A hire firm supplies robots to police bomb squads and event security teams. It needs a tracked bomb disposal robot with an arm, a gripper and cameras, which goes up to a suspect object in place of a person, looks at it, lifts it and carries it away. Every few weeks a unit has a new crew, who drive it into kerbs and door frames and hose it down afterwards. A damaged arm must be exchanged on site without tools.

The robot works in 650 mm aisles and on building stairs, and two people carry it. The operator needs views ahead, behind and of the grip, and one that can be aimed all round. The arm must not drop its load when power fails. Anyone beside the robot must be able to stop drive and arm, even if one contact sticks, while the pictures stay on. The firm's chargers suit 24 V lithium packs.

The maker is a small shop that works bar, plate and sheet, with two fitters. It can grind cylinders but not helices, and pays for a mould only where a part is used by the thousand.

| Need | Target |
|---|---|
| Mass, ready to run | at most 37 kg |
| Load at full reach ahead | 6 kg |
| Reach beyond the front of the tracks | at least 500 mm |
| Gripper opening | at least 130 mm |
| Speed on the level | at least 1.5 m/s |
| Stairs | 35° |
| Stowed length and width, antennas off | at most 950 x 650 mm |
| Running time | 4 h |
| Protection | IP65 |
| Supply | 24 V |
| Volume | 120 a year |
| Works cost | at most €30,000 |

**Design reasoning**

**Stairs against a short vehicle**

The stairs and the 950 mm bay pull against each other. With 180 mm risers at 35°, the nosings lie 180 / sin 35° = 314 mm apart. Tracks that fill the bay would have about 690 mm on the ground and would always lie on two nosings. But resistance to skid turning grows with that length, 23 % over a 560 mm contact, and a longer hull adds mass. A second pair of swinging tracks adds belts, wheels and at least one drive.

I take 560 mm between the axles and one powered tail, 217 mm from pivot to wheels. At 28° below level its wheels meet the plane of the tracks 305 mm behind the rear axle, so they limit how far the robot rocks back when only one nosing is under it. Raised, the tail leaves the vehicle 840 mm long. The width over the guide horns is 555 mm.

I size the drive for 47 kg: 41 kg for the robot, by my running estimate, and 6 kg of load. The stairs ask for 47 x 9.81 x sin 35° = 264 N. A sprocket of 50 teeth at 14 mm pitch has a radius of 111 mm, so two 18 Nm gearmotors give 2 x 18 / 0.111 = 324 N. At 167 rpm and 0.7 m a turn they reach 1.9 m/s. The outer 6805 bearing of each drive shaft sits inside the sprocket, only 8.5 mm from the middle of the belt, so the belt's pull hardly bends the shaft. Each belt carries 26 cleats on two M5 screws each, and a torn one is changed alone.

The tail will be dropped on. Its motor and worm gear give 0.108 x 86 x 0.72 x 24 x 0.387 = 62 Nm, or 286 N at the wheels. The worm wheel has no key. Two 12° cones grip it, pressed by disc springs at 4.9 kN. At a friction of 0.1 they slip at 2 x 0.1 x 4,900 x 0.0161 / sin 12° = 76 Nm, above the motor's torque, so a fall turns the clutch. Whether the teeth bear those 76 Nm has yet to be worked out.

**Six kilograms, 1.3 metres out**

Links of 500 and 400 mm and 392 mm from wrist to grip add up to 1,292 mm, which puts the grip about 600 mm ahead of the tracks. The load alone asks 6 x 9.81 x 1.292 = 76 Nm of the shoulder. The arm's own 10 kg or so brings that to about 130 Nm. The elbow needs about 65 Nm and the wrist 26 Nm.

Strain-wave gears would be quicker and more efficient, but the load can drive them backwards, and I expect four of them to take too much of €30,000. I choose worms. At a friction of 0.13:

- shoulder: 0.108 x 132 x 0.72 x 35 x 0.40 = 144 Nm
- elbow: 0.108 x 86 x 0.72 x 30 x 0.387 = 78 Nm
- wrist: 0.04 x 123 x 0.72 x 24 x 0.387 = 33 Nm

The price is 60 % of the power and a shoulder that moves at 9° a second. In return, a lead angle of 5.4° or less lies under the friction angle of 7.9°, so the worm holds by itself, and each motor has a brake in case vibration makes it creep. Two 250 N gas springs pass 59 mm below the level arm's shoulder axis and take 2 x 250 x 0.059 = 30 Nm off the gear.

Without the springs, the shoulder's worm pushes on its wheel with 130 / 0.04375 = 3.0 kN, which two 6805 bearings share. Their static rating is near 2.6 kN each, and the worm's side force tilts the wheel and loads one of them further. That margin is thin and goes on the test list.

The motors lie inside the arm. A 40 mm square tube with 2 mm walls leaves 36 mm for motors with 35 mm flanges, and bends at under 40 MPa at its worst row of holes. The forearm's roll joint needs about 29 Nm when the hand stands square to it, since the wrist's axis lies 35 mm off the forearm's. No slim gearhead gives that with a margin, so I use a 42 mm one of 35 Nm and let its housing grow to 46 mm. The turntable motor's 10 Nm becomes 50 Nm through 20 and 100 teeth. On a 10° side slope the arm asks for 130 x sin 10° = 23 Nm.

**A hand that turns without end**

Scissor jaws push a wide object out as they close. I use parallelogram fingers on 76 mm links, whose pads stay parallel up to 150 mm apart. A lead screw drives them and holds the grip without power. Its 1,400 N gives at least 170 N at each finger before losses. At a pad friction of 0.5 that holds 2 x 170 x 0.5 = 170 N, against the load's 59 N.

The jaw motor sits inside a hollow spindle and is fed through a slip ring, so no cable limits the wrist's roll.

**An arm that comes off by hand**

The hull is a bent tub of 2 mm 5052 sheet, welded to its end walls. The arm stands on a separate milled deck, with the radio box and camera mast. Two hooks hold the deck's front edge and two draw latches its rear. With the arm out ahead, the rear lifts with about 240 N at each latch, which is rated for 1,500 N. Four plugs under the deck have lead loops long enough to reach it when lifted.

Two harnesses rise through glands in the turntable and follow the arm, with slack at each joint. The servo drives sit in dry rooms near their motors, which keeps the bundles thin. Foam gaskets, O-rings and sealing washers close the hull and the gear cases.

A 25.9 V, 20 Ah pack supplies everything. Each of the two stop buttons opens two separate loops. One drops the main contactor. The other drops the servo relay and the track driver's enable. Either loop alone stops the robot, and the 12 V for the cameras branches off ahead of both. Fixed cameras look ahead, behind and along the forearm, and one turned by hand looks at the grip; a zoom camera pans and tilts on a mast that folds.

**What 120 a year pays for**

Most flat parts are laser cut, the arm tubes are sawn from stock section, and the gear cases are milled. Castings would need tooling that this volume never repays. Three covers with posts inside are sintered from nylon powder. The cleats get a mould, since 52 a robot makes 6,240 a year. Elbow, wrist and tail share one module 2 worm, with its bearings, thrust plate and coupling. We can't grind a helix, so the worms are case-hardened with ground journals and polished flanks, and the bronze wheels are bought.

The hull is welded and coated first. Then come track drives, frames, wheels and belts, the tail, and the tray with battery and boards. The arm is built joint by joint on the bench, wheel before worm, and goes on with its deck. For service the deck unlatches; ten screws free the cover over battery and boards.

**Against the brief**

- Mass: missed. I estimate 41 kg, 4 kg over. The tracks with their drives, the arm and the hull make up most of it. I see no cheap way to lose 4 kg, so I ask the buyer: would 41 kg plus the arm clutches named below do, if hull and deck are carried separately?
- 6 kg at full reach ahead: to be tested. Every joint has the torque, but the shoulder's bearings have a thin margin, so the load on the worse one must be calculated first.
- Reach: met, about 600 mm.
- Opening: met, 150 mm.
- Speed: met on motor rating, 1.9 m/s.
- Stairs: the drive force is there, with 540 N at the motors' 30 Nm peak to cover the tracks' drag; grip and balance are to be tested.
- Stowed size: met, 840 x 555 mm, or 848 mm with the idlers fully forward.
- 650 mm aisles: met for driving straight, with 47 mm a side; it can't turn round there and has to back out.
- Four hours: to be tested. The pack allows 518 Wh / 4 h = 130 W on average.
- IP65: to be tested.
- 24 V supply: met, by the 25.9 V pack. It charges at 29.4 V; the firm has to say whether its chargers give that.
- Arm exchange without tools: met, though the deck is a lift for two.
- Load held without power: met, by worms, brakes and the jaw screw, in the arm as drawn. The arm's clutches will sit between worms and load, so whether they hold 6 kg at full reach, even just after a slip, is to be tested.
- Emergency stop: provided for by the two loops; to be tested with a stuck contact. Both buttons face forward; reach from the right and from behind isn't shown, and may need a third button.
- Views: met ahead, behind and all round; missed of the grip. The wrist camera is turned by hand to face the grip at one wrist angle only; how well it sees the grip at others is to be tested. To follow the grip it must move onto the hand. A place there that clears forearm and load through the wrist's whole swing, and its lead's way across the wrist, have to be worked out.
- Cost: not costed. Worm gears, the shared worm set, cut plate and stock tube serve it, but parts and hours must be priced before release.
- 120 a year: not shown. That is 60 robots for each fitter, so the assembly time needs a sum.

Two weak spots remain. To the side on a 10° slope I expect the robot to bear 6 kg only out to 0.8 m, and 3 kg at full reach. Beyond that it can tip, and 6 kg at full reach to the side can tip it even on the level, so the computer is to take the slope from its inertial sensor and the reach from the joints' encoders, and halt arm and tracks, except to draw back, before the reach passes what is safe with 6 kg in the arm's direction. The limits for level ground, for other slopes and for an arm turned to the rear have to be worked out. And the arm misses the need to bear knocks: only the tail has a clutch, so a hard knock on the arm goes into its worm teeth. Broken teeth would drop the load, so shoulder, elbow and wrist need cone clutches too, set above their motors' torque; their size and mass, and what the shoulder's bearings take before its clutch slips, have to be worked out. So does the blow that the idlers' stub axles and the side frames bear at a kerb.

The model that follows has neither the arm's clutches nor the camera on the hand. I won't release it before both are in, the reach limits are worked out, parts and hours are priced and the buyer has answered on mass.

design.py (build123d, millimetres) builds the pieces and their assembly, and ends with product, the parts list, where each made piece names the folder of its shop programs. Its other words: bodies: what moves as one, the first standing still; joins: how the copies of a body hold; joints: a tree, each at 0 in the pose drawn; stops: copies that meet at the end of a range; loops: pins that close a linkage; couples: gears, screws, belts and cables; rolls: how it runs on the floor; cables: drawn only; order: each copy with the way it comes from, and how far; show: about six seconds of the product at work; along: threaded on before the wire is fixed; yearly: how many are made in a year; spec: the ratings, loads, sizes and flows of such a product; drives: what moves each axis; tools: tool points with their payload. Part 1 of 6:

FILE: design.py
"""Tracked bomb disposal robot: two tracks, a powered tail, a seven-axis arm and a camera mast."""
import math
from collections import namedtuple

from build123d import *

# x is to the right, y forward, z up; the origin is on the floor under the rear axle.

# ---------------------------------------------------------------- pose
WAIST_TURN, SHOULDER_TURN, ELBOW_TURN = -1, 8, 13.5
WRIST_TURN = -90 - SHOULDER_TURN - ELBOW_TURN
HAND_TURN, JAW_TURN, TAIL_TURN, TILT_TURN = 45, 45, 28, 35

# ---------------------------------------------------------------- standard parts
PITCH = {2.5: 0.45, 3: 0.5, 4: 0.7, 5: 0.8, 6: 1, 8: 1.25, 12: 1.5}
CLEARANCE = {2.5: 2.9, 3: 3.4, 4: 4.5, 5: 5.5, 6: 6.6, 8: 9}
CAP, BUTTON, FLAT_HEAD = "ISO4762", "ISO7380", "ISO10642"
SCREW_NAMES = {CAP: "Cap screw", BUTTON: "Button screw", FLAT_HEAD: "Countersunk screw"}
CAP_HEAD = {2.5: 4.5, 3: 5.5, 4: 7, 5: 8.5, 6: 10, 8: 13}
BUTTON_HEAD = {3: 5.7, 4: 7.6, 5: 9.5, 6: 10.5, 8: 14}
HEX_KEY = {2.5: 2, 3: 2.5, 4: 3, 5: 4, 6: 5, 8: 6}
SMALL_HEX_KEY = {2.5: 1.5, 3: 2, 4: 2.5, 5: 3, 6: 4, 8: 5}


class Bearing(namedtuple("Bearing", "bore outside width ring")):  # ring: across the inner ring
    seat = property(lambda race: race.outside - 0.02)  # N7
    journal = property(lambda race: race.bore + 0.005)  # k5


BEARINGS = {
    "7001": Bearing(12, 28, 8, 17.1), "7201": Bearing(12, 32, 10, 18.5), "7805": Bearing(25, 37, 7, 28.8), "6901": Bearing(12, 24, 6, 15.8),
    "6902": Bearing(15, 28, 7, 19), "6804": Bearing(20, 32, 7, 23.8),
    "6805": Bearing(25, 37, 7, 28.8), "6806": Bearing(30, 42, 7, 33.8), "12008": Bearing(120, 136, 8, 127),
}
CIRCLIPS = {10: (9.6, 1, 1.8), 12: (11.5, 1, 2.1), 15: (14.3, 1, 2.2), 25: (23.9, 1.2, 3), 30: (28.6, 1.5, 3.5)}  # DIN 471: groove, thickness, width
KEYS = {9: (3, 3, 1.8), 10: (3, 3, 1.8), 14: (5, 5, 3), 17: (5, 5, 3), 20: (6, 6, 3.5), 25: (8, 7, 4)}  # DIN 6885: width, height, depth in the shaft
CLINCH_HOLE, SMALL_CLINCH_HOLE, STANDOFF_D = 5.4, 4.2, {3: 4.2, 4: 7.1}
PANEL_D = 20  # M20 x 1 panel parts
GROMMET_HOLE, BOX_GROMMET_HOLE, HARNESS_D, LID_CABLES = 15, 10, 6, [(-2.2, 3), (1.7, 4)]
LEAD_IN, SLIP, KEY_GRIP = 0.5, 0.04, 0.02
GASKET_T, GASKET_GAP, FOAM_T, FOAM_GAP, DECK_FOAM_T = 1.2, 1, 3, 2, 1.5  # free and squeezed
LEAD_D, SMALL_GROMMET_HOLE, CLIP_Z, CLIP_PITCH, SEAL_WASHER_T = 3, 11, 4.5, 6, 1
BATTERY_LEAD, TRACK_LEAD, MOTOR_LEAD, SMALL_MOTOR_LEAD, CAMERA_LEAD, BOARD_LEAD, CHARGE_LEAD = 6.5, 10, 5.5, 4, 4, 4.5, 6
# A slit grommet closes on each of its leads, given as (x, y, diameter)
HAND_LEADS, WRIST_LEADS = [(2.2, 0, SMALL_MOTOR_LEAD), (-2.6, 0, LEAD_D)], [(0, -2.5, HARNESS_D), (0, 3.5, CAMERA_LEAD)]
INLET_LEADS = [(-3.6, -1.5, HARNESS_D), (3.6, -1.5, HARNESS_D), (1, 4.5, LEAD_D)]
OUTLET_LEADS = [(3, -1.5, HARNESS_D), (-3.5, -1.5, CAMERA_LEAD), (-1, 3.5, CAMERA_LEAD)]

# ---------------------------------------------------------------- tracks
AXLE_Z, WHEELBASE, TRACK_X = 130, 560, 238
BELT_PITCH, BELT_W, BELT_BACK, TOOTH_W, TOOTH_H = 14, 60, 5, 8.4, 6  # HTD 14M
SPROCKET_TEETH, SPROCKET_R, DISC_T, WHEEL_HALF = 50, 110, 8, 28
CLEAT_PITCH, CLEAT_W, CLEAT_L, CLEAT_H, CLEAT_FOOT = 70, 62, 44, 15, 3.5
CROWN_W, CROWN_L, CLEAT_SCREW_X = 36, 28, 23
INSERT_W, INSERT_TIP, INSERT_DROP, CLEAT_SEAT = 14, 7, 19, 3
HORN_X, HORN_T, HORN_L, HORN_H, HORN_TOP = 30.5, 9, 20, 22, 4.5
HUB_D, HUB_SPIGOT, HUB_CIRCLE, HUB_SCREWS, HUB_BORE, HUB_FLANGE = 69, 50, 60, 5, 17, 6
HUB_HALF = WHEEL_HALF - DISC_T
ROAD_D, ROAD_Y, ROAD_RIM, ROAD_HOLES = 80, (165, 280, 395), 6, (50, 6, 16)  # holes: circle, number, size
ROAD_Z = AXLE_Z - SPROCKET_R + TOOTH_H + ROAD_D / 2
FRAME_X, FRAME_T = 189, 4
STUB_L = TRACK_X - WHEEL_HALF - FRAME_X - FRAME_T  # from the frame to a wheel
UPPER_SPACERS = [(y, 186) for y in (-46, 16, 210, 466)]
LOWER_SPACERS = [(0, 78), (222, 86), (338, 86)]
IDLER_TRAVEL, JACK_Y, JACK_SCREWS, JACK_OFF, JACK_L, SLIDER_D, LUG = 8, 527, 11, 11, 40, 22, 18
DRIVE_L, DRIVE_CIRCLE, DRIVE_NOSE, DRIVE_SEATS, DRIVE_SEAL = 74, 70, 43, (3, 60), (28, 37, 6)
DRIVE_FLANGE, DRIVE_RING, DRIVE_CORD, DRIVE_REBATE = (86, 11), 78, 2, 1.5  # the O-ring lies outside the screws
HUB_KEY_L, HUB_KEY_AT, GEARHEAD_SHAFT, GEARHEAD_KEY, GEARHEAD_SLOT, GEARHEAD_PILOT = 20, 87, 14, 5, 24, 42
HUB_FLOOR = DRIVE_L + 1  # the hub is a bell over the housing's nose

# ---------------------------------------------------------------- hull
HULL_X, HULL_T, HULL_BEND, BELLY_Z, RIM_Z, OPENING_X = 166, 2, 3, 62, 202, 124
REAR_Y, FRONT_Y, EAR_Y, EAR_X, CHIN_Y = -72, 540, 570, 147, 484
REAR_T, FRONT_T = 4, 2
FLOOR_Z, UNDER_RIM = BELLY_Z + HULL_T, RIM_Z - HULL_T
NOSE_Z = FLOOR_Z + FRONT_Y - CHIN_Y + 2
DECK_X, DECK_Y, DECK_T, DECK_BOSS_T = 146, 150, 5, 10
DECK_Z = RIM_Z + GASKET_GAP + DECK_T
STRIP_Y, FRONT_STRIP_Y, TAB_Y, TAB_ROOT, TAB_TIP = 138, 496, 566, 95, 113
DECK_LIP, DECK_SEAL_W, DECK_PINS, DECK_TILT, DECK_SLIDE = 3, 5, [(s * 131, -58) for s in (1, -1)], 1, 8
BEAM_T, BEAM_H, HOOK_X, HOOK_T, HOOK_Z, HOOK_SCREWS = 3, 30, 112, 8, (185, 193), (112, 130)
BEAM_Y, BEAM_Z = STRIP_Y + 2, UNDER_RIM - BEAM_H / 2
CONTACTOR_X, FUSE_X, CONNECTOR_X, BEAM_EARS, CONNECTOR_PITCH, CONNECTOR_DROP = 72, 6, -62, 26, 19, 27  # on the cross beam
DECK_PLUGS = {name: (k - 1.5) * CONNECTOR_PITCH for k, name in enumerate(("side module", "arm", "cameras", "turntable"))}
COVER_X, COVER_REAR, COVER_FRONT, COVER_T, COVER_POST = 142, 153, 515, 1.2, 25
COVER_Z = UNDER_RIM + COVER_POST + COVER_T
COVER_SCREWS = [(s * 133, y) for s in (1, -1) for y in (233, 475)]
COVER_SCREW_Z, COVER_SIDE_SCREWS = 214.5, (320, 370)
COVER_REAR_SCREWS = [(s * 102, COVER_SCREW_Z) for s in (1, -1)]
LATCH_X, LATCH_SCREWS_Z, KEEPER_SCREWS_Y, EYE_X, EYE_Z = 116, (130, 146), (-46, -20), 120, 82
RIB_X, RIB_Z = (39, 160), (93, 99)
REAR_CAMERA, TETHER = (66, 160), (-66, 160)
PANEL_Z = 162
PANEL = {"Hull camera": 0, "Stop button": 55, "Main switch": 108, "Charge socket": -55}
SWITCH_BODY, SWITCH_STUD, SWITCH_STUD_X = (48, 34), (20, 20), 13  # the main switch and the boots on its M8 studs: diameter and length
TRAY_X, TRAY_Y, TRAY_T, TRAY_POST = 120, (166, 476), 2, 10
TRAY_Z = BELLY_Z + TRAY_POST + TRAY_T
TRAY_SCREWS = [(s * 111, y) for s in (1, -1) for y in (176, 326)] + [(s * 80, 468) for s in (1, -1)]
BATTERY, BATTERY_Y, STRAP_W, STRAP_T, STRAP_X = (190, 120, 90), 398, 40, 1.5, 108
CHARGE_FUSE_AT, CHARGE_FUSE, CHARGE_PORT = (-20, 468), (42, 14, 24), (20, 50)  # the port: across the pack's front, and above the tray
TRAY_LARGE_NUTS = [(s * STRAP_X, BATTERY_Y) for s in (1, -1)] + [(CHARGE_FUSE_AT[0] + s * BEAM_EARS, CHARGE_FUSE_AT[1]) for s in (1, -1)]
BOARD, BOARD_T, BOARD_AT, BOARD_POST = (110, 108), 1.6, (-58, 262), 8
BOARD_PLUGS = {"drive supply": (-44, 26), "supply": (-44, 0), "hull drive": (44, 35), "arm": (44, 16), "stop": (44, 2), "deck stop": (44, -6), "track enable": (46, -15), "contactor": (46, -24),
               "12 V": (2, -47), "watchdog": (24, -47)}
BOARD_FUSE = (-22, 39)
BOARD_HOLES = [(sx * 50, sy * 49) for sx in (1, -1) for sy in (1, -1)]
MODULE, MODULE_HOLES = (92, 62), [(sx * 42, sy * 27) for sx in (1, -1) for sy in (1, -1)]
TRACK_DRIVER_AT, COMPUTER_AT, HULL_DRIVE_AT = (55, 206), (55, 284), (-55, 186)
DRIVE_BASE, PLUG_L, PLUG_H = 3, 12, 8  # a servo drive's heat plate, and its crimp plugs
SERVO_DRIVE, SERVO_HOLES, SERVO_POST = (72, 30), [(-6, -9), (14, -9)], (4, -9)
SERVO_SOCKETS = {"motor 1": (-36, 7.5, 0, 14), "motor 2": (-36, -7.5, 0, 14), "feed": (-24, 10, 1, 9), "encoder 1": (-24, -11, 1, 7),
                 "onward": (36, 4, 0, 9), "encoder 2": (36, -11, 0, 7)}  # mouth, middle, tier and width
WRIST_DRIVE, WRIST_DRIVE_HOLES, WRIST_SOCKETS = (68, 30), [(-28, -10), (16, -10)], (-11.4, -3.8, 3.8, 11.4)
TRAY_NUTS = [(x + u, y + v) for (x, y), holes in ((TRACK_DRIVER_AT, MODULE_HOLES), (COMPUTER_AT, MODULE_HOLES), (HULL_DRIVE_AT, SERVO_HOLES)) for u, v in holes]

# ---------------------------------------------------------------- worm gears
PRESSURE_ANGLE, BACKLASH = 20, 0.12
MOTOR_FLANGE, MOTOR_HOLES, MOTOR_PILOT, MOTOR_SHAFT, MOTOR_KEY_L = 35, 14, 18, 9, 14
COUPLING_D, COUPLING_L, WORM_STUB, SHIM_T, THRUST_T, ENCODER_T = 15, 36, 17, 1, 3, 1
TUBE, TUBE_T, TUBE_PLAY = 40, 2, 0.4
SPIGOT = TUBE - 2 * TUBE_T - TUBE_PLAY
SPIGOT_SCREW_Y, SPIGOT_PIN = 13, 6
WASHER_D, WASHER_T, CAP_FLANGE, CAP_CORD, CAP_GROOVE, CAP_LAND = 28, 2, 3, 1.5, (1.2, 2), 1.3
SEAL_LIP, COLLAR_LAND, RING_RELIEF = 3, 0.8, 1  # the wall outside a wheel's bearing; from that bearing to the O-ring's groove; behind a worm's inner ring
GUTTER, HEAD_W, ENCODER_GAP, ENCODER_LEAD_Y = 4, 5.5, 0.5, -4


class Worm(namedtuple("Worm", "name module d half span end bearing plate holes screw")):  # span: from its middle to each bearing
    lead = property(lambda w: math.pi * w.module)
    tip = property(lambda w: w.d / 2 + w.module)
    root = property(lambda w: w.d / 2 - 1.2 * w.module)
    race = property(lambda w: BEARINGS[w.bearing])
    back = property(lambda w: -w.span - w.race.width - SHIM_T)  # the face of the thrust plate


class Gearbox(namedtuple("Gearbox", "worm teeth width radius half face rows bearing hexagon hub")):  # face: the motor's; rows: of screws and pins
    pitch = property(lambda g: g.worm.module * g.teeth / 2)
    centres = property(lambda g: g.pitch + g.worm.d / 2)
    rim = property(lambda g: g.pitch + 1.5 * g.worm.module)
    cavity = property(lambda g: g.rim + 1)
    race = property(lambda g: BEARINGS[g.bearing])
    outer = property(lambda g: g.half - SEAL_LIP)  # the bearings' outer faces
    inner = property(lambda g: g.outer - g.race.width)
    mouth = property(lambda g: g.race.bore + 7)  # the bore that a collar's O-ring runs in
    track = property(lambda g: g.race.outside / 2 + 5.25)  # the middle of the encoder's magnetic track, and of its read head
    lead_z = property(lambda g: -g.inner - GUTTER / 2)
    seal_z = property(lambda g: g.half - CAP_FLANGE - CAP_GROOVE[1] / 2)
    cap_screws = property(lambda g: [polar(g.cavity + 3.5, a) for a in (0, 60, 120, 180)])
    screws = property(lambda g: list(zip(g.rows, (SPIGOT_SCREW_Y, -SPIGOT_SCREW_Y))))  # from the tube's middle
    pins = property(lambda g: [(x, -y) for x, y in g.screws])


WORM = Worm("Worm", 2, 22.4, 15, 25, 52, "7001", (34, 35), (12.5, 12.5), 3)  # DIN 3976
SHOULDER_WORM = Worm("Shoulder worm", 2.5, 26.5, 19, 30, 98, "7201", (35, 45), (11, 16.5), 4)
SMALL_BOX = Gearbox(WORM, 24, 16, 37, TUBE / 2, 74, (50, 61), "6804", 17, 30)  # wrist and tail
ELBOW_BOX = Gearbox(WORM, 30, 16, 43, TUBE / 2, 78, (52, 66), "6804", 17, 30)
SHOULDER_BOX = Gearbox(SHOULDER_WORM, 35, 20, 57, 23.5, 120, (69, 107), "6805", 21, 36)
BOX_MOUNT = [(20, 7), (20, -7)]  # on the face above the spigot
BOX_COVER_SCREWS = [(29, 29), (-29, 29)]
BOX_DRIVE_Y = -40
SHOULDER_BARRELS, ELBOW_BARRELS = [(33, 52), (30, 64), (28, 20)], [(32, 42), (30, 64), (28, 14)]  # three-stage gearhead, motor and brake: diameter and length
TAIL_BARRELS, WRIST_BARRELS = ELBOW_BARRELS, [(32, 42), (32, 20), (28, 14)]
# Torque at a joint: motor x gearhead x 0.72 x teeth x the worm's efficiency at a friction of 0.13.
#   shoulder 0.108 Nm x 132 x 0.72 x 35 x 0.40 = 144 Nm; elbow 0.108 x 86 x 0.72 x 30 x 0.387 = 78 Nm
#   wrist 0.04 x 123 x 0.72 x 24 x 0.387 = 33 Nm; tail 0.108 x 86 x 0.72 x 24 x 0.387 = 62 Nm

# ---------------------------------------------------------------- tail
TAIL_Z, TAIL_L, BRACKET_T, PLATE_T, PLATE_Z = 124, 217, 4, 5, SMALL_BOX.half + 0.5
TAIL_Y = REAR_Y - BRACKET_T - SMALL_BOX.radius
BRACKET_SCREWS = [(x, 168) for x in (-22, 0, 22)]
TAIL_TIES, TAIL_TRAVEL, TAIL_PIN = [(65, 0), (205, 14)], 25, 10
TAIL_FLANGE, TAIL_FLANGE_T, TAIL_FLANGE_HALF, TAIL_FEET = (-58, -13), 11, 35, [(-50, 29), (-50, -29)]  # heights from the tail's axis
TAIL_GASKET, TAIL_WINDOW = (42, 5), 45.6  # the gasket is squeezed to the bracket's thickness
CONE_D, CONE_ANGLE, CONE_PROUD, CONE_TIP, CONE_HEXAGON = 34, 12, 1, 1, 21  # at 4.9 kN the cones slip at 76 Nm
CLUTCH_SPRING, CLUTCH_TAKE_UP, GUIDE_FLANGE, TAIL_BACKLASH = (18.3, 35.5, 6.7), 1.5, 2.5, 0.6  # three DIN 2093 A 35.5 as fitted
TAIL_WHEEL_D, TAIL_WHEEL_W, TAIL_WHEEL_X, EYE_W = 44, 14, 63, 10

# ---------------------------------------------------------------- turntable and arm
WAIST_Y, TABLE_D, TABLE_T, RING_T, RING_CIRCLE, TABLE_HOLLOW = 20, 184, 6, 4, 160, 96
TABLE_Z = DECK_Z + RING_T + 1 + TABLE_T
LOBE_X, LOBE_Y, LOBE_T, LOBE_SCREW = 128, (37, 84), 2, (100, 8)
RING_TEETH, PINION_TEETH, RING_W, GEAR_CIRCLE, GEAR_DROP, PINION_ANGLE = 100, 20, 8, 108, 12, 45
GEAR_MODULE = 1.5
PINION_OFF = GEAR_MODULE * (RING_TEETH + PINION_TEETH) / 2
BRIDGE_H, BRIDGE_T, BRIDGE_SCREWS, WAIST_MOTOR_CIRCLE, WAIST_MOTOR_PILOT = 22, 5, [(4, 30), (4, -30)], 34, 25
PINION_W, PINION_BORE, BRIDGE_SINK = RING_W + 2, 10, 2.4
TABLE_GLAND_X, DECK_GLAND, SEAL_GROOVE = 41.5, (-86, 116), 3.6
CLAMP_RELIEF = (176, 0.4)  # the base ring spans it, so its screws bear on the slewing ring at any width of that ring
BASE_SEAL, BASE_GROOVE, TABLE_POCKET = (144, 2), (2.8, 1.6), (69, 88, 3.5)
SHOULDER_Y, SHOULDER_Z = 5, 307
CHEEK_X, CHEEK_T, CHEEK_HALF, CHEEK_SEAT, CHEEK_SCREWS = 24, 8, 44, 1, (-28, 0, 28)
HEEL_L, HEEL_H, HEEL_SCREW = 11, 7, -50
STRUT_X, STRUT_FOOT, STRUT_ALONG, STRUT_PIN, STRUT_EYE, STRUT_ROD = 66, (45, 248), 294, 8, 8, 12
STUD_D, STUD_SPANNER, STUD_FLATS = 14, 12, (12, 22)
UPPER_ARM, FOREARM = 500, 400
DRIVER_COVER, DRIVER_COVER_H, DRIVER_AT, DRIVER_HOLE, DRIVER_SLOT, DRIVER_SCREW, DRIVER_VENT = 306, 30, 370, 316, 430, 446, 384
DRIVER_END, DRIVER_LEADS, VENT = UPPER_ARM - ELBOW_BOX.radius - 1.5, [(DRIVER_HOLE, 9), (DRIVER_HOLE, -9)], (26, 5)
ENTRY_HOLE, INLET_Z, OUTLET_Z, SCREW_SEAT = 18, 16, 13, 3
DRIVER_SEAT, DRIVER_SEAT_T, HARNESS_CLIPS = (340, 400), 6, (200, (56, -36), 250)  # clips: on upper arm, fork and forearm
SWITCH, SWITCH_AT = (24, 12, 22), (428, -6)  # the cameras' Ethernet switch
ROOT, ROOT_H, ROOT_SCREW, ROOT_PINS, ROOT_PIN = (68, 82), 28, (75, 0), [(75, 9), (75, -9)], 6  # low enough for the roll block's screws to pass
ROLL_SIZE, ROLL_END = 46, 235  # 3 a side over the tube, to take a 42 gearhead
ROLL_START, ROLL_L, ROLL_SPAN, ROLL_FLANGE, ROLL_SCREW, ROLL_SINK, ROLL_SPIGOT = 84, 51, 46, 5, 18.5, 5, 40
ROLL_FACE = ROLL_START + ROLL_L
ROLL_SHAFT, ROLL_KEY_TURN, ROLL_BARRELS = 14, Rot(0, 0, 90), [(42, 72), (41, 22), (30, 18)]
ELBOW_CAMERA_SCREWS = [(30, -6), (52, -14)]
WRIST_COVER_HALF, WRIST_COVER_L, COVER_WALL, WRIST_HARNESS_HOLE, WRIST_SLEEVE, TAPE_W = 34, 100, 2, (-4, 22), (35.5, 41.5), 5
WRIST_CAMERA, WRIST_CAMERA_TURN, WRIST_LEAD_HOLE = (47, -14), -42, 88
SWIVEL, SWIVEL_STUD, SWIVEL_PEG, SWIVEL_SPRING = 270, (8, 8.5), (11, 3.5), (8.2, 16, 0.6)  # the peg: its radius of swing and its size; DIN 2093 C 16 as fitted
FOREARM_LEADS = [(FOREARM - WRIST_LEAD_HOLE, s * 11) for s in (1, -1)]
WRIST_TOP_SCREW, WRIST_EDGE_SCREWS = (68, 10), [(90, 13), (90, -13)]

# ---------------------------------------------------------------- hand
HAND_X, HAND_TUBE, HAND_START, HAND_END, BARREL_D, BARREL_WALL = 38, 50, 34, 178, 64, 10
HAND_SPIGOT = HAND_TUBE - 2 * TUBE_T - TUBE_PLAY
BARREL_CIRCLE, BULKHEAD_AT, BULKHEAD_T, NOSE_L = 57, 86, 8, 30
BOSS_D, BOSS_L, HAND_SHAFT, NECK_D, NECK_END, ROTOR_SCREW, SPINDLE_WINDOW, SPINDLE_HOLE = 34, 6, 10, 20, 114, 16, 122, 7
HAND_SCREWS, HAND_SCREW_Y, HAND_LEAD = (44, BULKHEAD_AT + BULKHEAD_T / 2, 163), 17, (68, -13)
ROLL_MOTOR_CIRCLE, SLIP_RING_CIRCLE, JAW_MOTOR_CIRCLE = 26, 39, 17
ROLL_MOTOR_PILOT, JAW_MOTOR_PILOT, MOTOR_ROOM_END, BULKHEAD_LEAD = 16, 10, -25, (9, -18)
PALM_AT, PALM_HALF, PALM_BASE, PALM_SCREWS = 184, 14, 6, [(sx * 18, sy * 5.5) for sx in (1, -1) for sy in (1, -1)]
CRANK_PIVOT, LINK_PIVOT, LINK_L, LINK_T, LINK_W, JAW_PIN = (30, 26), (16, 52), 76, 4, 9, 5
JAW_SHUT, JAW_OPEN, CRANK_ARM, NUT_PIN, FINGER_T, PAD_T, PAD = -5, 64, 17, 4, 12, 3, (76, 120)
PAD_W, PAD_RIB, SHOE_T, SHOE_SCREWS = 36, 10, 3, (91, 105)
KNUCKLE = (22, 54)
JAW_MID = (JAW_SHUT + JAW_OPEN) / 2
FINGER_FACE = LINK_PIVOT[0] + LINK_L * math.sin(math.radians(JAW_SHUT)) - PAD_T

# ---------------------------------------------------------------- radio and camera module
BOX_X, BOX_Y, BOX_H, BOX_WALL, LEDGE = (-194, -110), (-6, 84), 65, 3, (-130, -68)
BOX_SCREWS = [(-120, 22), (-120, 58), (-134, 40), (-140, -40)]
LID_SCREWS, LID_T = [(-117, -1), (-117, 77), (-187, 77), (-187, -1)], 4  # the last goes through the mast's foot too
LID_Z = DECK_Z + BOX_H + GASKET_GAP
RADIO_AT, RADIO_SCREWS = (-160, 39), (-33, 33)
PLUG_AT, PLUG_SCREWS = (-175, -47), (-12, 12)
BOX_LEAD = (-166, 36)
WHIP_AT, WHIP_TOP, WHIP_COLLAR, LID_GLAND = (-256, 42), 755, 22, (-134, 66)
WHIP_STUD, STICK_STUD = 7, 11.5
STICK_AT, STICK_TOP, STICK_COLLAR, STICK_STEP, STICK_LEAD = (-124, 100), 735, 8, 12, (-150, 24)
MAST_AT, DOME_R, DOME_BASE, MAST_W, MAST_D, KNUCKLE_R, MAST_L, FOLD_LEDGE = (-180, 26), 43, 4, 28, 30, 22, 91, 19
FOOT_SCREWS = [(sx * 27, sy * 16) for sx in (1, -1) for sy in (1, -1)]
MAST_FOLD, SLOT_END, FOLD_WASHER, FOLD_PIN = 76, 34, (10.2, 20, 2), (10, 30)  # two DIN 2093 B 20 as fitted, and ISO 7379
HEEL_GROOVE = (10, 1.5)  # down the back of the mast's knuckle
LOCK_R, LOCK_PIN, LOCK_STROKE, LOCK_THREAD = 15.5, 6, 6, (12, 10)  # the index plunger, ahead of the hinge
BOX_STOP = (-160, 45)  # on the box's front wall
PAN_H, PAN_EARS, PAN_CIRCLE = 30, 25, 24
YOKE_X, YOKE_GAP, YOKE_HALF, YOKE_BASE, YOKE_H, TILT_Z = (-70, 42), 37, 22, 16, 122, 103
SERVO_SCREWS, YOKE_COVER_SCREWS = (-12, 12), [(58, 14), (58, -14)]
PAN_X = sum(YOKE_X) / 2  # the pan axis, from the camera's middle
SERVO_FACE, TILT_PIN, YOKE_HOLE = -YOKE_GAP - 4, 6, 14
HEAD, CRADLE_T, CRADLE_SCREWS = (68, 72, 52), 2, (-18, 18)
CASE, CASE_DROP, CASE_OFF = (235, 121, 92), 228, 50  # what the jaws hold

UP, DOWN, RIGHT, LEFT, AHEAD, BEHIND = (0, 0, 1), (0, 0, -1), (1, 0, 0), (-1, 0, 0), (0, 1, 0), (0, -1, 0)
BELOW, ABOVE = (Align.CENTER, Align.CENTER, Align.MAX), (Align.CENTER, Align.CENTER, Align.MIN)
FLIP, LIFT = Rot(180, 0, 0), (0, 0, 170)


# ================================================================ features
def polar(radius, angle):
    return radius * math.cos(math.radians(angle)), radius * math.sin(math.radians(angle))


def circle_of(diameter, count, start=0):
    return [polar(diameter / 2, start + 360 * k / count) for k in range(count)]


def square_of(x, y):
    return [(sx * x, sy * y) for sx in (1, -1) for sy in (1, -1)]


def on_face(way, level, spots=((0, 0),)):
    """Places on the face that looks along an axis; each spot gives the two other coordinates, in their order."""
    k = [abs(c) for c in way].index(1)
    return [Location(Plane((*spot[:k], level, *spot[k:]), z_dir=way)) for spot in spots]


def outline(*corners, mode=Mode.ADD):
    """A polygon in the open sketch; a third number rounds that corner."""
    face = Face(Wire.make_polygon([c[:2] for c in corners]))
    for corner in corners:
        if corner[2:]:
            face = face.fillet_2d(corner[2], [face.vertices().sort_by_distance((*corner[:2], 0))[0]])
    add(face if face.normal_at().Z > 0 else -face, mode=mode)


def half_section(*corners):
    """The face that revolves about Z, through (radius, z); a third number chamfers that corner."""
    points = []
    for k, corner in enumerate(corners):
        here = Vector(corner[0], 0, corner[1])
        beside = [Vector(c[0], 0, c[1]) for c in (corners[k - 1], corners[(k + 1) % len(corners)])]
        points += [here + (p - here).normalized() * corner[2] for p in beside] if corner[2:] else [here]
    return Face(Wire.make_polygon(points))


def ring_section(bore, outside, z0, z1, edge=0.3):
    return half_section((bore / 2, z0, edge), (outside / 2, z0, edge), (outside / 2, z1, edge), (bore / 2, z1, edge))


def clip_groove(d, r, z, way=1):
    """Corners of a DIN 471 groove that starts at z, for a half section that rises along a shaft of radius r."""
    groove, thickness, _ = CIRCLIPS[d]
    z0, z1 = sorted((z, z + way * (thickness + 0.1)))
    return (r, z0), (groove / 2, z0), (groove / 2, z1), (r, z1)


def drill(places, d, depth):
    with Locations(*places):
        Cylinder(d / 2, depth, align=BELOW, mode=Mode.SUBTRACT)


def tap(places, d, depth):
    """A blind thread, drilled two pitches deeper."""
    drill(places, d, depth)
    drill(places, round(d - PITCH[d], 1), depth + 2 * PITCH[d])


def countersink(places, d, depth):
    drill(places, CLEARANCE[d], depth)
    with Locations(*places):
        Cone(d / 2, 1.12 * d, 0.62 * d, align=BELOW, mode=Mode.SUBTRACT)


def seat(places, d, depth):
    """A bore with a lead-in."""
    drill(places, d, depth)
    with Locations(*places):
        Cone(d / 2, d / 2 + LEAD_IN, LEAD_IN, align=BELOW, mode=Mode.SUBTRACT)


def block(x, y, z, mode=Mode.ADD):
    with Locations(tuple(sum(span) / 2 for span in (x, y, z))):
        Box(*(abs(span[1] - span[0]) for span in (x, y, z)), mode=mode)


def rod(places, d, length):
    with Locations(*places):
        Cylinder(d / 2, length, align=ABOVE)


def break_edges(axis, size, ends=(0, -1)):
    """Chamfers the outline of the part's end faces along that axis."""
    groups = faces().filter_by(axis).group_by(axis)
    chamfer([edge for k in ends for face in groups[k] for edge in face.outer_wire().edges()], size)


def keyseat(d, z, length, side=1):
    width, _, depth = KEYS[d]
    with BuildSketch(Plane.YZ.offset(side * (d / 2 - depth))) as slot:
        with Locations((0, z)):
            SlotOverall(length + 0.1, width - KEY_GRIP, rotation=90)
    extrude(slot.sketch, amount=side * d, mode=Mode.SUBTRACT)


def keyway_reach(d):
    return d / 2 + KEYS[d][1] - KEYS[d][2] + 0.3


def keyway(d, z, pair=False):
    block((-keyway_reach(d) * pair, keyway_reach(d)), (-KEYS[d][0] / 2, KEYS[d][0] / 2), z, Mode.SUBTRACT)


def drive_slot(width, z, way):
    """The open keyway in a socket for a gearmotor's shaft; its round end is at z."""
    with BuildSketch(Plane.YZ) as slot:
        with Locations((0, z + way * 20)):
            SlotOverall(40, width, rotation=90)
    extrude(slot.sketch, amount=20, mode=Mode.SUBTRACT)


def hexagon(flats, **how):
    RegularPolygon(flats / 2, 6, major_radius=False, **how)


def gear_face(teeth):
    """Involute teeth, the first on +X."""
    pressure, pitch = math.radians(PRESSURE_ANGLE), GEAR_MODULE * teeth / 2
    base, tip, root = pitch * math.cos(pressure), pitch + GEAR_MODULE, pitch - 1.25 * GEAR_MODULE
    start = max(base, root)

    def half(radius):
        roll = math.acos(min(base / radius, 1))
        return math.degrees((math.pi * GEAR_MODULE / 2 - BACKLASH) / (2 * pitch) + math.tan(pressure) - pressure - math.tan(roll) + roll)

    edges, flank, step = [], (start, (start + tip) / 2, tip), 360 / teeth
    for angle in (k * step for k in range(teeth)):
        edges += [Edge.make_three_point_arc(*(polar(r, angle + s * half(r)) for r in flank)) for s in (-1, 1)]
        edges.append(Edge.make_three_point_arc(*(polar(tip, angle + s * half(tip)) for s in (-1, 0, 1))))
        edges.append(Edge.make_three_point_arc(*(polar(root, angle + a) for a in (half(start), step / 2, step - half(start)))))
        if start > root:
            edges += [Edge.make_line(*(polar(r, angle + s * half(start)) for r in (root, start))) for s in (-1, 1)]
    return Face(Wire.combine(edges)[0])


def belt_stations(pitch):
    """Places round the belt at that pitch; each is centred on the line between the axles, with +Y outward."""
    run, bend = round(WHEELBASE / pitch), round(SPROCKET_TEETH * BELT_PITCH / 2 / pitch)
    half = [Pos(k * pitch, 0) for k in range(run)] + [Pos(WHEELBASE, 0) * Rot(0, 0, -180 * k / bend) for k in range(bend)]
    return half + [Pos(WHEELBASE, 0) * Rot(0, 0, 180) * place for place in half]


CLEAT_PLACES = [place * Pos(0, SPROCKET_R + BELT_BACK) * Rot(-90, 0, 0) * Rot(0, 0, 90) for place in belt_stations(CLEAT_PITCH)]
BELT_INSERTS = [place * Pos(s * CLEAT_SCREW_X, 0) for place in CLEAT_PLACES for s in (1, -1)]
TAIL_HEXAGONS = [(SMALL_BOX.hexagon, CLUTCH_TAKE_UP - PLATE_Z, 0.2 - PLATE_Z - PLATE_T, 90), (SMALL_BOX.hexagon, PLATE_Z - 0.2, PLATE_Z + PLATE_T + CLUTCH_TAKE_UP, 90),
                 (CONE_HEXAGON, CONE_TIP, CLUTCH_TAKE_UP - SMALL_BOX.inner, 0)]  # on the tail's shaft: flats, root, end and turn
TAIL_SPIGOT_Z = TAIL_Z - SMALL_BOX.centres
TAIL_MOUNT = [(x, TAIL_Z + z) for z, x in BOX_MOUNT]
TAIL_LOW_MOUNT = [(x, TAIL_Z + z) for z, x in TAIL_FEET]
TAIL_LEAD = (-SMALL_BOX.lead_z, TAIL_Z + ENCODER_LEAD_Y)
DRIVER_POSTS = [((DRIVER_AT + SERVO_POST[0], SERVO_POST[1]), DRIVER_SEAT_T + DRIVE_BASE), ((DRIVER_SCREW, 0), 0)]  # of the cover: where, and how high each stands
PINION_PLACE = Rot(0, 0, PINION_ANGLE) * Pos(PINION_OFF, 0)
WRIST_TOP = -SMALL_BOX.centres - TUBE / 2 - GASKET_GAP - COVER_WALL
WRIST_CAMERA_PLACE = Pos(*WRIST_CAMERA, -WRIST_COVER_HALF) * Rot(0, 0, WRIST_CAMERA_TURN)
INLET = Location(Plane((DRIVER_COVER, 0, INLET_Z), x_dir=BEHIND, z_dir=LEFT))  # the grommets in the driver cover, the wrist block and the hand
OUTLET = Location(Plane((DRIVER_SLOT, SPIGOT / 2, OUTLET_Z), x_dir=LEFT, z_dir=AHEAD))
ENCODER_INLET = Location(Plane((DRIVER_END, ELBOW_BOX.lead_z, ELBOW_BOX.centres + ENCODER_LEAD_Y - TUBE / 2), z_dir=RIGHT))
WRIST_ENTRIES = {s: Location(Plane((WRIST_COVER_L, WRIST_HARNESS_HOLE[0], s * WRIST_HARNESS_HOLE[1]), x_dir=UP, z_dir=RIGHT)) for s in (1, -1)}
HAND_ENTRY = Location(Plane((HAND_LEAD[0], -HAND_TUBE / 2, HAND_LEAD[1]), x_dir=UP, z_dir=BEHIND))


# ================================================================ hull
def tub_section(inset, mode=Mode.ADD):
    with Locations((0, (BELLY_Z + RIM_Z) / 2)):
        RectangleRounded(2 * (HULL_X - inset), RIM_Z - BELLY_Z - 2 * inset, HULL_BEND + HULL_T - inset, mode=mode)


def make_tub():
    """Floor, sides and top flanges in one bent sheet."""
    bend = HULL_BEND + HULL_T
    with BuildPart() as tub:
        with BuildSketch(Plane.XZ.offset(-REAR_Y)):
            tub_section(0)
            tub_section(HULL_T, Mode.SUBTRACT)
            with Locations((0, RIM_Z)):
                Rectangle(2 * OPENING_X, 4 * HULL_T, mode=Mode.SUBTRACT)
        extrude(amount=REAR_Y - EAR_Y)
        with BuildSketch(Plane.YZ):  # the chin
            toe = CHIN_Y + 6
            outline((toe, 0), (toe, BELLY_Z + bend), (EAR_Y, BELLY_Z + bend + EAR_Y - toe), (EAR_Y + 1, 0))
        extrude(amount=HULL_X, both=True, mode=Mode.SUBTRACT)
        block((-EAR_X, EAR_X), (FRONT_Y, EAR_Y), (UNDER_RIM, RIM_Z), Mode.SUBTRACT)
        for x in (-HULL_X, HULL_X - HULL_T):  # the lugs that steady the idlers' axles
            with BuildSketch(Plane.YZ.offset(x)):
                nose = WHEELBASE + IDLER_TRAVEL + 14
                outline((JACK_Y, AXLE_Z - LUG), (nose, AXLE_Z - LUG, 10), (nose, AXLE_Z + LUG, 8), (EAR_Y, AXLE_Z + LUG + 12), (JACK_Y, AXLE_Z + LUG + 12))
            extrude(amount=HULL_T)
        with BuildSketch(Plane.YZ):
            with Locations((WHEELBASE, AXLE_Z)):
                SlotCenterToCenter(2 * IDLER_TRAVEL, CLEARANCE[8])
        extrude(amount=HULL_X, both=True, mode=Mode.SUBTRACT)
        side = on_face(RIGHT, HULL_X, [(0, AXLE_Z)])
        drill(side, GEARHEAD_PILOT + 0.4, 2 * HULL_X)
        drill(on_face(RIGHT, HULL_X, [(y, AXLE_Z + z) for y, z in circle_of(DRIVE_CIRCLE, 4, 45)]), CLEARANCE[5], 2 * HULL_X)
        drill(on_face(RIGHT, HULL_X, UPPER_SPACERS + LOWER_SPACERS), CLEARANCE[6], 2 * HULL_X)
        drill(on_face(UP, RIM_Z, DECK_PINS), 6.3, HULL_T)
        drill(on_face(UP, RIM_Z, COVER_SCREWS) + on_face(UP, FLOOR_Z, TRAY_SCREWS), STANDOFF_D[4], HULL_T)
    return tub.part


def tail_openings():
    """What the rear wall and the tail bracket have in common."""
    for spots, d in (([*BRACKET_SCREWS, *TAIL_MOUNT, TAIL_LEAD], 5), (TAIL_LOW_MOUNT, 6)):
        with Locations(*spots):
            Circle(CLEARANCE[d] / 2, mode=Mode.SUBTRACT)


def make_rear_wall():
    with BuildPart() as wall:
        with BuildSketch():
            tub_section(HULL_T)
            with Locations((0, UNDER_RIM)):
                Rectangle(2 * OPENING_X, 2 * HULL_T)
            with Locations((0, TAIL_SPIGOT_Z)):
                Rectangle(SPIGOT + 0.4, SPIGOT + 0.4, mode=Mode.SUBTRACT)
            tail_openings()
        extrude(amount=REAR_T)
        drill(on_face(UP, REAR_T, [REAR_CAMERA, TETHER]), PANEL_D + 0.3, REAR_T)
        drill(on_face(UP, REAR_T, [(s * EYE_X, EYE_Z) for s in (1, -1)]), CLEARANCE[6], REAR_T)
        drill(on_face(UP, REAR_T, [(s * LATCH_X, z) for s in (1, -1) for z in LATCH_SCREWS_Z]), 4, REAR_T)
    return wall.part


def make_rear_rib():
    """A rubbing strip on the rear wall, each side of the tail."""
    with BuildPart() as rib:
        with BuildSketch():
            RectangleRounded(RIB_X[1] - RIB_X[0], RIB_Z[1] - RIB_Z[0], 1.5)
        extrude(amount=HULL_T)
    return rib.part


def make_front_wall():
    """Upright panel and sloping chin."""
    reach, lean = NOSE_Z - FLOOR_Z, FRONT_T * math.sqrt(0.5)
    toe = (FRONT_Y - reach, FLOOR_Z)
    with BuildPart() as wall:
        with BuildSketch(Plane.YZ):
            outline((FRONT_Y, UNDER_RIM), (FRONT_Y, NOSE_Z, 2 * FRONT_T), toe, (toe[0] - lean, toe[1] + lean),
                    (FRONT_Y - FRONT_T, NOSE_Z + 2 * lean - FRONT_T, FRONT_T), (FRONT_Y - FRONT_T, UNDER_RIM))
        extrude(amount=HULL_X - HULL_T, both=True)
        chamfer(wall.edges().filter_by(Axis.Y).group_by(Axis.Z)[-1], 2)
        chamfer(wall.edges().filter_by(lambda e: abs(e.length - FRONT_T) < 0.01 and e.center().Z < FLOOR_Z + FRONT_T), 2.5)
        drill(on_face(AHEAD, FRONT_Y, [(x, PANEL_Z) for x in PANEL.values()]), PANEL_D + 0.3, FRONT_T)
    return wall.part


def make_cross_strip():
    """Carries the gaskets of deck and cover; the posts in its upstand take the cover's rear screws."""
    face, top = COVER_REAR + COVER_T + TRAY_POST - HULL_T, COVER_Z - 4
    with BuildPart() as strip:
        with BuildSketch(Plane.YZ):
            outline((STRIP_Y, UNDER_RIM), (face + HULL_T, UNDER_RIM, HULL_BEND + HULL_T), (face + HULL_T, top), (face, top),
                    (face, RIM_Z, HULL_BEND), (STRIP_Y, RIM_Z))
        extrude(amount=OPENING_X, both=True)
        drill(on_face(BEHIND, face, COVER_REAR_SCREWS), STANDOFF_D[4], HULL_T)
    return strip.part


def make_cover_lug():
    """Stands on the hull's flange; its posts take the cover's side screws. X runs along the hull and Y up."""
    half = (COVER_SIDE_SCREWS[1] - COVER_SIDE_SCREWS[0]) / 2
    with BuildPart() as lug:
        with BuildSketch():
            outline((-half - 9, RIM_Z - COVER_SCREW_Z), (half + 9, RIM_Z - COVER_SCREW_Z), (half + 9, 9, 4), (-half - 9, 9, 4))
        extrude(amount=HULL_T)
        drill(on_face(UP, HULL_T, [(half, 0), (-half, 0)]), STANDOFF_D[4], HULL_T)
    return lug.part


def cover_sides(x, sides=(1, -1)):
    return [outward(s, x, y, COVER_SCREW_Z) for s in sides for y in COVER_SIDE_SCREWS]


def make_cross_beam():
    """Ties the hull's sides under the cross strip; the deck's hooks go into its slots."""
    x, low, corner = HULL_X - HULL_T, UNDER_RIM - BEAM_H, HULL_BEND
    with BuildPart() as beam:
        with BuildSketch():
            outline((-x, low), (x, low), (x, UNDER_RIM, corner), (-x, UNDER_RIM, corner))
            with Locations(*((s * HOOK_X, sum(HOOK_Z) / 2) for s in (1, -1))):
                Rectangle(HOOK_T + 0.4, HOOK_Z[1] - HOOK_Z[0] + 0.4, mode=Mode.SUBTRACT)
        extrude(amount=BEAM_T)
        drill(on_face(UP, BEAM_T, [(at + s * BEAM_EARS, BEAM_Z) for at in (CONTACTOR_X, FUSE_X, CONNECTOR_X) for s in (1, -1)]), 4, BEAM_T)
    return beam.part


def make_deck_hook():
    """Two hold the deck's front edge down, and the latches its rear; X is forward."""
    (low, high), rear, tip = HOOK_Z, HOOK_SCREWS[0] - 6, BEAM_Y + BEAM_T + 2
    with BuildPart() as hook:
        with BuildSketch():
            outline((rear, low), (tip - 1.5, low), (tip, low + 1), (tip, high - 1), (tip - 1.5, high), (STRIP_Y - 1, high, 1), (STRIP_Y - 1, DECK_Z - DECK_T), (rear, DECK_Z - DECK_T))
        extrude(amount=HOOK_T)
        drill(on_face(BEHIND, low, [(y, HOOK_T / 2) for y in HOOK_SCREWS]), CLEARANCE[4], DECK_Z - low)
    return hook.part


def make_front_strip():
    """Closes the top ahead of the cover; its tab is a grip and shields the front panel."""
    half = [(OPENING_X, FRONT_STRIP_Y), (OPENING_X, FRONT_Y), (TAB_ROOT, FRONT_Y, 1), (TAB_TIP, TAB_Y, 1.5)]
    with BuildPart() as strip:
        with BuildSketch():
            outline(*half, *((-x, *rest) for x, *rest in reversed(half)))
        extrude(amount=HULL_T)
    return strip.part


def make_cover():
    """The raised cover over battery and boards; its four flanges stand on the gasket."""
    r, foot = 2 * COVER_T, RIM_Z + FOAM_GAP
    with BuildPart() as cover:
        with BuildSketch(Plane.XZ.offset(-COVER_REAR - r)):
            x = COVER_X - COVER_T
            outline((-COVER_X, foot), (-COVER_X, COVER_Z, r), (COVER_X, COVER_Z, r), (COVER_X, foot),
                    (x, foot), (x, COVER_Z - COVER_T, COVER_T), (-x, COVER_Z - COVER_T, COVER_T), (-x, foot))
        extrude(amount=COVER_REAR - COVER_FRONT + 2 * r)
        with BuildSketch(Plane.YZ):
            y0, y1 = COVER_REAR + COVER_T, COVER_FRONT - COVER_T
            outline((COVER_REAR, foot), (COVER_REAR, COVER_Z, r), (COVER_FRONT, COVER_Z, r), (COVER_FRONT, foot),
                    (y1, foot), (y1, COVER_Z - COVER_T, COVER_T), (y0, COVER_Z - COVER_T, COVER_T), (y0, foot))
        extrude(amount=COVER_X - r, both=True)
        for s in (1, -1):  # the flanges' ears shut the corners
            block((s * x, s * COVER_X), (COVER_REAR, COVER_FRONT), (foot, COVER_Z - r - 0.5))
            for y in (COVER_REAR, y1):
                block((s * (COVER_X - r), s * (x - 0.2)), (y, y + COVER_T), (foot, COVER_Z - r - 0.5))
        drill(on_face(UP, COVER_Z, COVER_SCREWS) + on_face(BEHIND, COVER_REAR, COVER_REAR_SCREWS) + cover_sides(COVER_X), CLEARANCE[4], COVER_T)
    return cover.part


def make_cover_gasket():
    with BuildPart() as gasket:  # one closed frame
        block((-COVER_X - 2, COVER_X + 2), (COVER_REAR - 2, COVER_FRONT + 2), (0, FOAM_T))
        block((5 - COVER_X, COVER_X - 5), (COVER_REAR + 5, COVER_FRONT - 5), (0, FOAM_T), Mode.SUBTRACT)
    return gasket.part


def make_deck_gasket():
    """Lies inside the deck's lip; it is soft enough for the latches to squeeze."""
    x, y = DECK_X - DECK_LIP - 1.5, DECK_Y - DECK_LIP - 1.5
    with BuildPart() as gasket:
        block((-x, x), (REAR_Y, y), (0, DECK_FOAM_T))
        block((DECK_SEAL_W - x, x - DECK_SEAL_W), (REAR_Y + REAR_T, y - DECK_SEAL_W), (0, DECK_FOAM_T), Mode.SUBTRACT)
    return gasket.part

def make_deck():
    """The arm's base plate, about the turntable's axis, with its top at z = 0."""
    race = BEARINGS["12008"]

    def top(spots):
        return on_face(UP, 0, [(x, y - WAIST_Y) for x, y in spots])

    with BuildPart() as deck:
        with BuildSketch() as plate:
            with Locations((0, (REAR_Y + DECK_Y) / 2 - WAIST_Y)):
                RectangleRounded(2 * DECK_X, DECK_Y - REAR_Y, 5)
        extrude(amount=-DECK_T)
        break_edges(Axis.Z, 0.8, [-1])
        with BuildSketch(Plane.XY.offset(-DECK_T)):  # the lip that stands on the hull
            add(plate.sketch)
            x, front = DECK_X - DECK_LIP, DECK_Y - DECK_LIP - WAIST_Y
            outline((-x, REAR_Y - WAIST_Y), (x, REAR_Y - WAIST_Y), (x, front, 4), (-x, front, 4), mode=Mode.SUBTRACT)
        extrude(amount=-GASKET_GAP)
        with BuildSketch(Plane.XY.offset(-DECK_T)) as boss:
            Circle(RING_CIRCLE / 2 + 6)
            with Locations(PINION_PLACE * Pos(-8, 0)):
                RectangleRounded(44, 78, 8)
            fillet([v for v in boss.vertices() if abs(math.hypot(v.X, v.Y) - RING_CIRCLE / 2 - 6) < 0.01 and v.Y > 1], 10)
            with Locations((0, REAR_Y + REAR_T + DECK_SLIDE + 1 - WAIST_Y)):
                Rectangle(RING_CIRCLE, 20, align=(Align.CENTER, Align.MAX), mode=Mode.SUBTRACT)
        extrude(amount=DECK_T - DECK_BOSS_T)
        drill(on_face(UP, 0), *CLAMP_RELIEF)
        seat(on_face(UP, -CLAMP_RELIEF[1]), race.outside + 0.1, race.width - CLAMP_RELIEF[1])
        drill(on_face(UP, 0), race.ring + 4, DECK_BOSS_T)
        drill(on_face(UP, 0, circle_of(RING_CIRCLE, 8, 22.5)), 4, DECK_BOSS_T)
        tap([PINION_PLACE * p for p in on_face(DOWN, -DECK_BOSS_T, BRIDGE_SCREWS)], 4, 6.5)
        with BuildSketch():  # for the base ring's O-ring
            Circle((sum(BASE_SEAL) + BASE_GROOVE[0]) / 2)
            Circle((sum(BASE_SEAL) - BASE_GROOVE[0]) / 2, mode=Mode.SUBTRACT)
        extrude(amount=-BASE_GROOVE[1], mode=Mode.SUBTRACT)
        drill(top(DECK_PINS), 5.98, DECK_T)
        drill(on_face(UP, 0, [LOBE_SCREW]), 4, DECK_T)
        drill(top([(s * HOOK_X, y) for s in (1, -1) for y in HOOK_SCREWS]), 4, DECK_T)
        drill(top(BOX_SCREWS + [(s * LATCH_X, y) for s in (1, -1) for y in KEEPER_SCREWS_Y]), 4, DECK_T)
        drill(top([DECK_GLAND]), 12, DECK_T)
    return deck.part


def make_tray():
    """Carries battery and boards."""
    with BuildPart() as tray:
        with BuildSketch():
            with Locations((0, sum(TRAY_Y) / 2)):
                RectangleRounded(2 * TRAY_X, TRAY_Y[1] - TRAY_Y[0], 6)
            with Locations((-45, BATTERY_Y), (45, BATTERY_Y), BOARD_AT):
                RectangleRounded(76, 64, 8, mode=Mode.SUBTRACT)
            with Locations(TRACK_DRIVER_AT, COMPUTER_AT):
                RectangleRounded(68, 54, 8, mode=Mode.SUBTRACT)
        extrude(amount=-TRAY_T)
        drill(on_face(UP, 0, TRAY_SCREWS), CLEARANCE[4], TRAY_T)
        drill([Pos(*BOARD_AT) * p for p in on_face(UP, 0, BOARD_HOLES)], STANDOFF_D[3], TRAY_T)
        drill(on_face(UP, 0, TRAY_NUTS), SMALL_CLINCH_HOLE, TRAY_T)
        drill(on_face(UP, 0, TRAY_LARGE_NUTS), CLINCH_HOLE, TRAY_T)
    return tray.part


def make_battery_strap():
    """Lies in the pack's waist and holds it down."""
    x, z, t, toe = BATTERY[0] / 2 + 0.5, BATTERY[2] - 3, STRAP_T, STRAP_X + 8
    half = [(toe, 0), (toe, t), (x + t, t, t), (x + t, z + t, 2 * t)], [(x, z, t), (x, 0, 2 * t)]
    with BuildPart() as strap:
        with BuildSketch(Plane.XZ):
            outline(*half[0], *((-u, *rest) for u, *rest in reversed(half[1] + half[0])), *half[1])
        extrude(amount=STRAP_W / 2, both=True)
        drill(on_face(UP, t, [(STRAP_X, 0), (-STRAP_X, 0)]), CLEARANCE[4], t)
    return strap.part


def make_power_board():
    """Fuses, stop relay, precharge, converters and stop controller."""
    with BuildPart() as board:
        Box(*BOARD, BOARD_T, align=ABOVE)
        drill(on_face(UP, BOARD_T, BOARD_HOLES), 3.2, BOARD_T)
        drill(on_face(UP, BOARD_T, [BOARD_FUSE]), 2.4, BOARD_T)  # the fuse holder's peg
    return board.part


# ================================================================ tracks
def cleat_strap():
    """A strip bent to a U: it lies on the belt's back, and its legs run down the middle of the horns."""
    t = CLEAT_SEAT
    x = HORN_X + (HORN_T - t) / 2
    with BuildPart() as strap:
        with BuildSketch(Plane.XZ):
            outline((-x - t, -INSERT_DROP), (-x - t, t, 2 * t), (x + t, t, 2 * t), (x + t, -INSERT_DROP), (x, -INSERT_DROP), (x, 0, t), (-x, 0, t), (-x, -INSERT_DROP))
        extrude(amount=INSERT_W / 2, both=True)
        with BuildSketch(Plane.YZ):
            for s in (1, -1):
                outline((s * INSERT_W / 2, -2 * t), (s * INSERT_TIP / 2, -INSERT_DROP), (s * INSERT_W / 2, -INSERT_DROP))
        extrude(amount=x + t, both=True, mode=Mode.SUBTRACT)
    return strap.part


def make_cleat():
    """Tread block with two guide horns; z = 0 is the belt's back."""
    strap = cleat_strap()
    with BuildPart() as cleat:
        Box(CLEAT_W, CLEAT_L, CLEAT_FOOT, align=ABOVE)
        with BuildSketch(Plane.XY.offset(CLEAT_FOOT)):
            Rectangle(CLEAT_W, CLEAT_L)
        with BuildSketch(Plane.XY.offset(CLEAT_H)):
            Rectangle(CROWN_W, CROWN_L)
        loft(ruled=True)
        with BuildSketch(Plane.YZ):
            outline((-HORN_L / 2, HORN_TOP, 1), (-HORN_L / 2, 0), (-HORN_L / 4, -HORN_H, 3), (HORN_L / 4, -HORN_H, 3), (HORN_L / 2, 0), (HORN_L / 2, HORN_TOP, 1))
        extrude(amount=HORN_X + HORN_T, both=True)
        block((-HORN_X, HORN_X), (-HORN_L, HORN_L), (-HORN_H, 0), Mode.SUBTRACT)
        with BuildSketch():  # cored out
            with GridLocations(0, 24.5, 1, 2):
                RectangleRounded(42, 6.5, 2)
        extrude(amount=CLEAT_H - 6, taper=3, mode=Mode.SUBTRACT)
        add(strap, mode=Mode.SUBTRACT)
        drill(on_face(UP, CLEAT_H, [(CLEAT_SCREW_X, 0), (-CLEAT_SCREW_X, 0)]), 10.5, CLEAT_H)
    return cleat.part


def make_cleat_insert():
    """Moulded into the cleat; it carries the horns' side load to the two screws."""
    strap = cleat_strap()
    with BuildPart() as insert:
        add(strap)
        drill(on_face(UP, CLEAT_SEAT, [(CLEAT_SCREW_X, 0), (-CLEAT_SCREW_X, 0)]), CLEARANCE[5], CLEAT_SEAT)
    return insert.part


def make_sprocket_disc():
    """Two make a sprocket or an idler; the gaps take an HTD 14M belt."""
    gap = TOOTH_W + 0.6
    with BuildPart() as disc:
        with BuildSketch():
            Circle(SPROCKET_R)
            with PolarLocations(SPROCKET_R - TOOTH_H - 0.3 + gap, SPROCKET_TEETH, 90):
                SlotOverall(2 * gap, gap, mode=Mode.SUBTRACT)
            with PolarLocations(0, HUB_SCREWS, 36):
                outline((*polar(38, -21), 6), (*polar(97, -30), 7), (*polar(95, 0), 60), (*polar(97, 30), 7), (*polar(38, 21), 6), mode=Mode.SUBTRACT)
        extrude(amount=DISC_T)
        drill(on_face(UP, DISC_T), HUB_SPIGOT, DISC_T)
        drill(on_face(UP, DISC_T, circle_of(HUB_CIRCLE, HUB_SCREWS)), CLEARANCE[5], DISC_T)
    return disc.part


def hub_section(waist, *bore):
    """waist: the radius between the flanges; the bore's corners rise from one end to the other."""
    spigot, rim, back = HUB_SPIGOT / 2 - 0.05, HUB_D / 2, HUB_HALF - HUB_FLANGE
    half = [(spigot, WHEEL_HALF, LEAD_IN), (spigot, HUB_HALF), (rim, HUB_HALF, LEAD_IN), (rim, back), (waist, back)]
    return half_section(*half, *((r, -z, *c) for r, z, *c in reversed(half)), *bore)


def make_drive_hub():
    bell, floor = DRIVE_NOSE / 2 + 1, HULL_X + HUB_FLOOR - TRACK_X
    with BuildPart() as hub:
        revolve(hub_section(bell + 2.5, (bell, -WHEEL_HALF, LEAD_IN), (bell, floor), (HUB_BORE / 2, floor, 0.3), (HUB_BORE / 2, WHEEL_HALF, 0.3)))
        drill(on_face(UP, WHEEL_HALF, circle_of(34, HUB_SCREWS, 36)), 10, WHEEL_HALF - floor)  # they drain the bell
        drill(on_face(UP, HUB_HALF, circle_of(HUB_CIRCLE, HUB_SCREWS)), 5, 2 * HUB_HALF)
        keyway(HUB_BORE, (-WHEEL_HALF, WHEEL_HALF))
    return hub.part


def make_idler_hub():
    race = BEARINGS["6902"]
    inner = WHEEL_HALF - race.width
    half = [(12.5, inner), (race.seat / 2, inner), (race.seat / 2, WHEEL_HALF, LEAD_IN)]
    with BuildPart() as hub:
        revolve(hub_section(15, *((r, -z, *c) for r, z, *c in reversed(half)), *half))
        drill(on_face(UP, WHEEL_HALF, circle_of(40, 2 * HUB_SCREWS, 18)), 7, 2 * WHEEL_HALF)
        drill(on_face(UP, HUB_HALF, circle_of(HUB_CIRCLE, HUB_SCREWS)), 5, 2 * HUB_HALF)
    return hub.part


def make_road_wheel():
    race = BEARINGS["6901"]
    inner = WHEEL_HALF - race.width
    half = [(11, inner), (race.seat / 2 - 0.02, inner), (race.seat / 2 - 0.02, WHEEL_HALF, LEAD_IN), (ROAD_D / 2, WHEEL_HALF, 1),
            (ROAD_D / 2, WHEEL_HALF - ROAD_RIM), (15, WHEEL_HALF - ROAD_RIM)]
    with BuildPart() as wheel:
        revolve(half_section(*half, *((r, -z, *c) for r, z, *c in reversed(half))))
        drill(on_face(UP, WHEEL_HALF, circle_of(*ROAD_HOLES[:2])), ROAD_HOLES[2], 2 * WHEEL_HALF)
    return wheel.part


def stub_axle(race, pilot, shoulder, thread):
    """z = 0 is the side frame's outer face; the wheel slides off with its bearings."""
    end, r = STUB_L + 2 * WHEEL_HALF, race.bore / 2 - SLIP / 4
    with BuildPart() as axle:
        revolve(half_section((0, 0.2 - FRAME_T), (pilot / 2, 0.2 - FRAME_T, 0.3), (pilot / 2, 0), (shoulder / 2, 0, 0.3), (shoulder / 2, 4),
                             (race.ring / 2 - 0.6, STUB_L - 4), (race.ring / 2 - 0.6, STUB_L), (r, STUB_L), *clip_groove(race.bore, r, end), (r, end + 3.5, LEAD_IN), (0, end + 3.5)))
        tap(on_face(DOWN, 0.2 - FRAME_T), thread, 2 * thread + 1)
    return axle.part


def make_road_axle():
    return stub_axle(BEARINGS["6901"], 10, 20, 6)


def make_idler_axle():
    return stub_axle(BEARINGS["6902"], 14, 28, 8)


def make_idler_slider():
    with BuildPart() as slider:  # between lug and frame; the jack screw bears on its rim
        revolve(ring_section(CLEARANCE[8], SLIDER_D, 0, FRAME_X - HULL_X, LEAD_IN))
    return slider.part


def make_jack_block():
    with BuildPart() as jack:
        with BuildSketch():
            RectangleRounded(12, 2 * JACK_SCREWS + 10, 2)
        extrude(amount=JACK_OFF + 6)
        drill(on_face(DOWN, 0, [(0, JACK_SCREWS), (0, -JACK_SCREWS)]), 4, JACK_OFF + 6)
        drill(on_face(RIGHT, 6, [(0, JACK_OFF)]), 6, 12)
    return jack.part
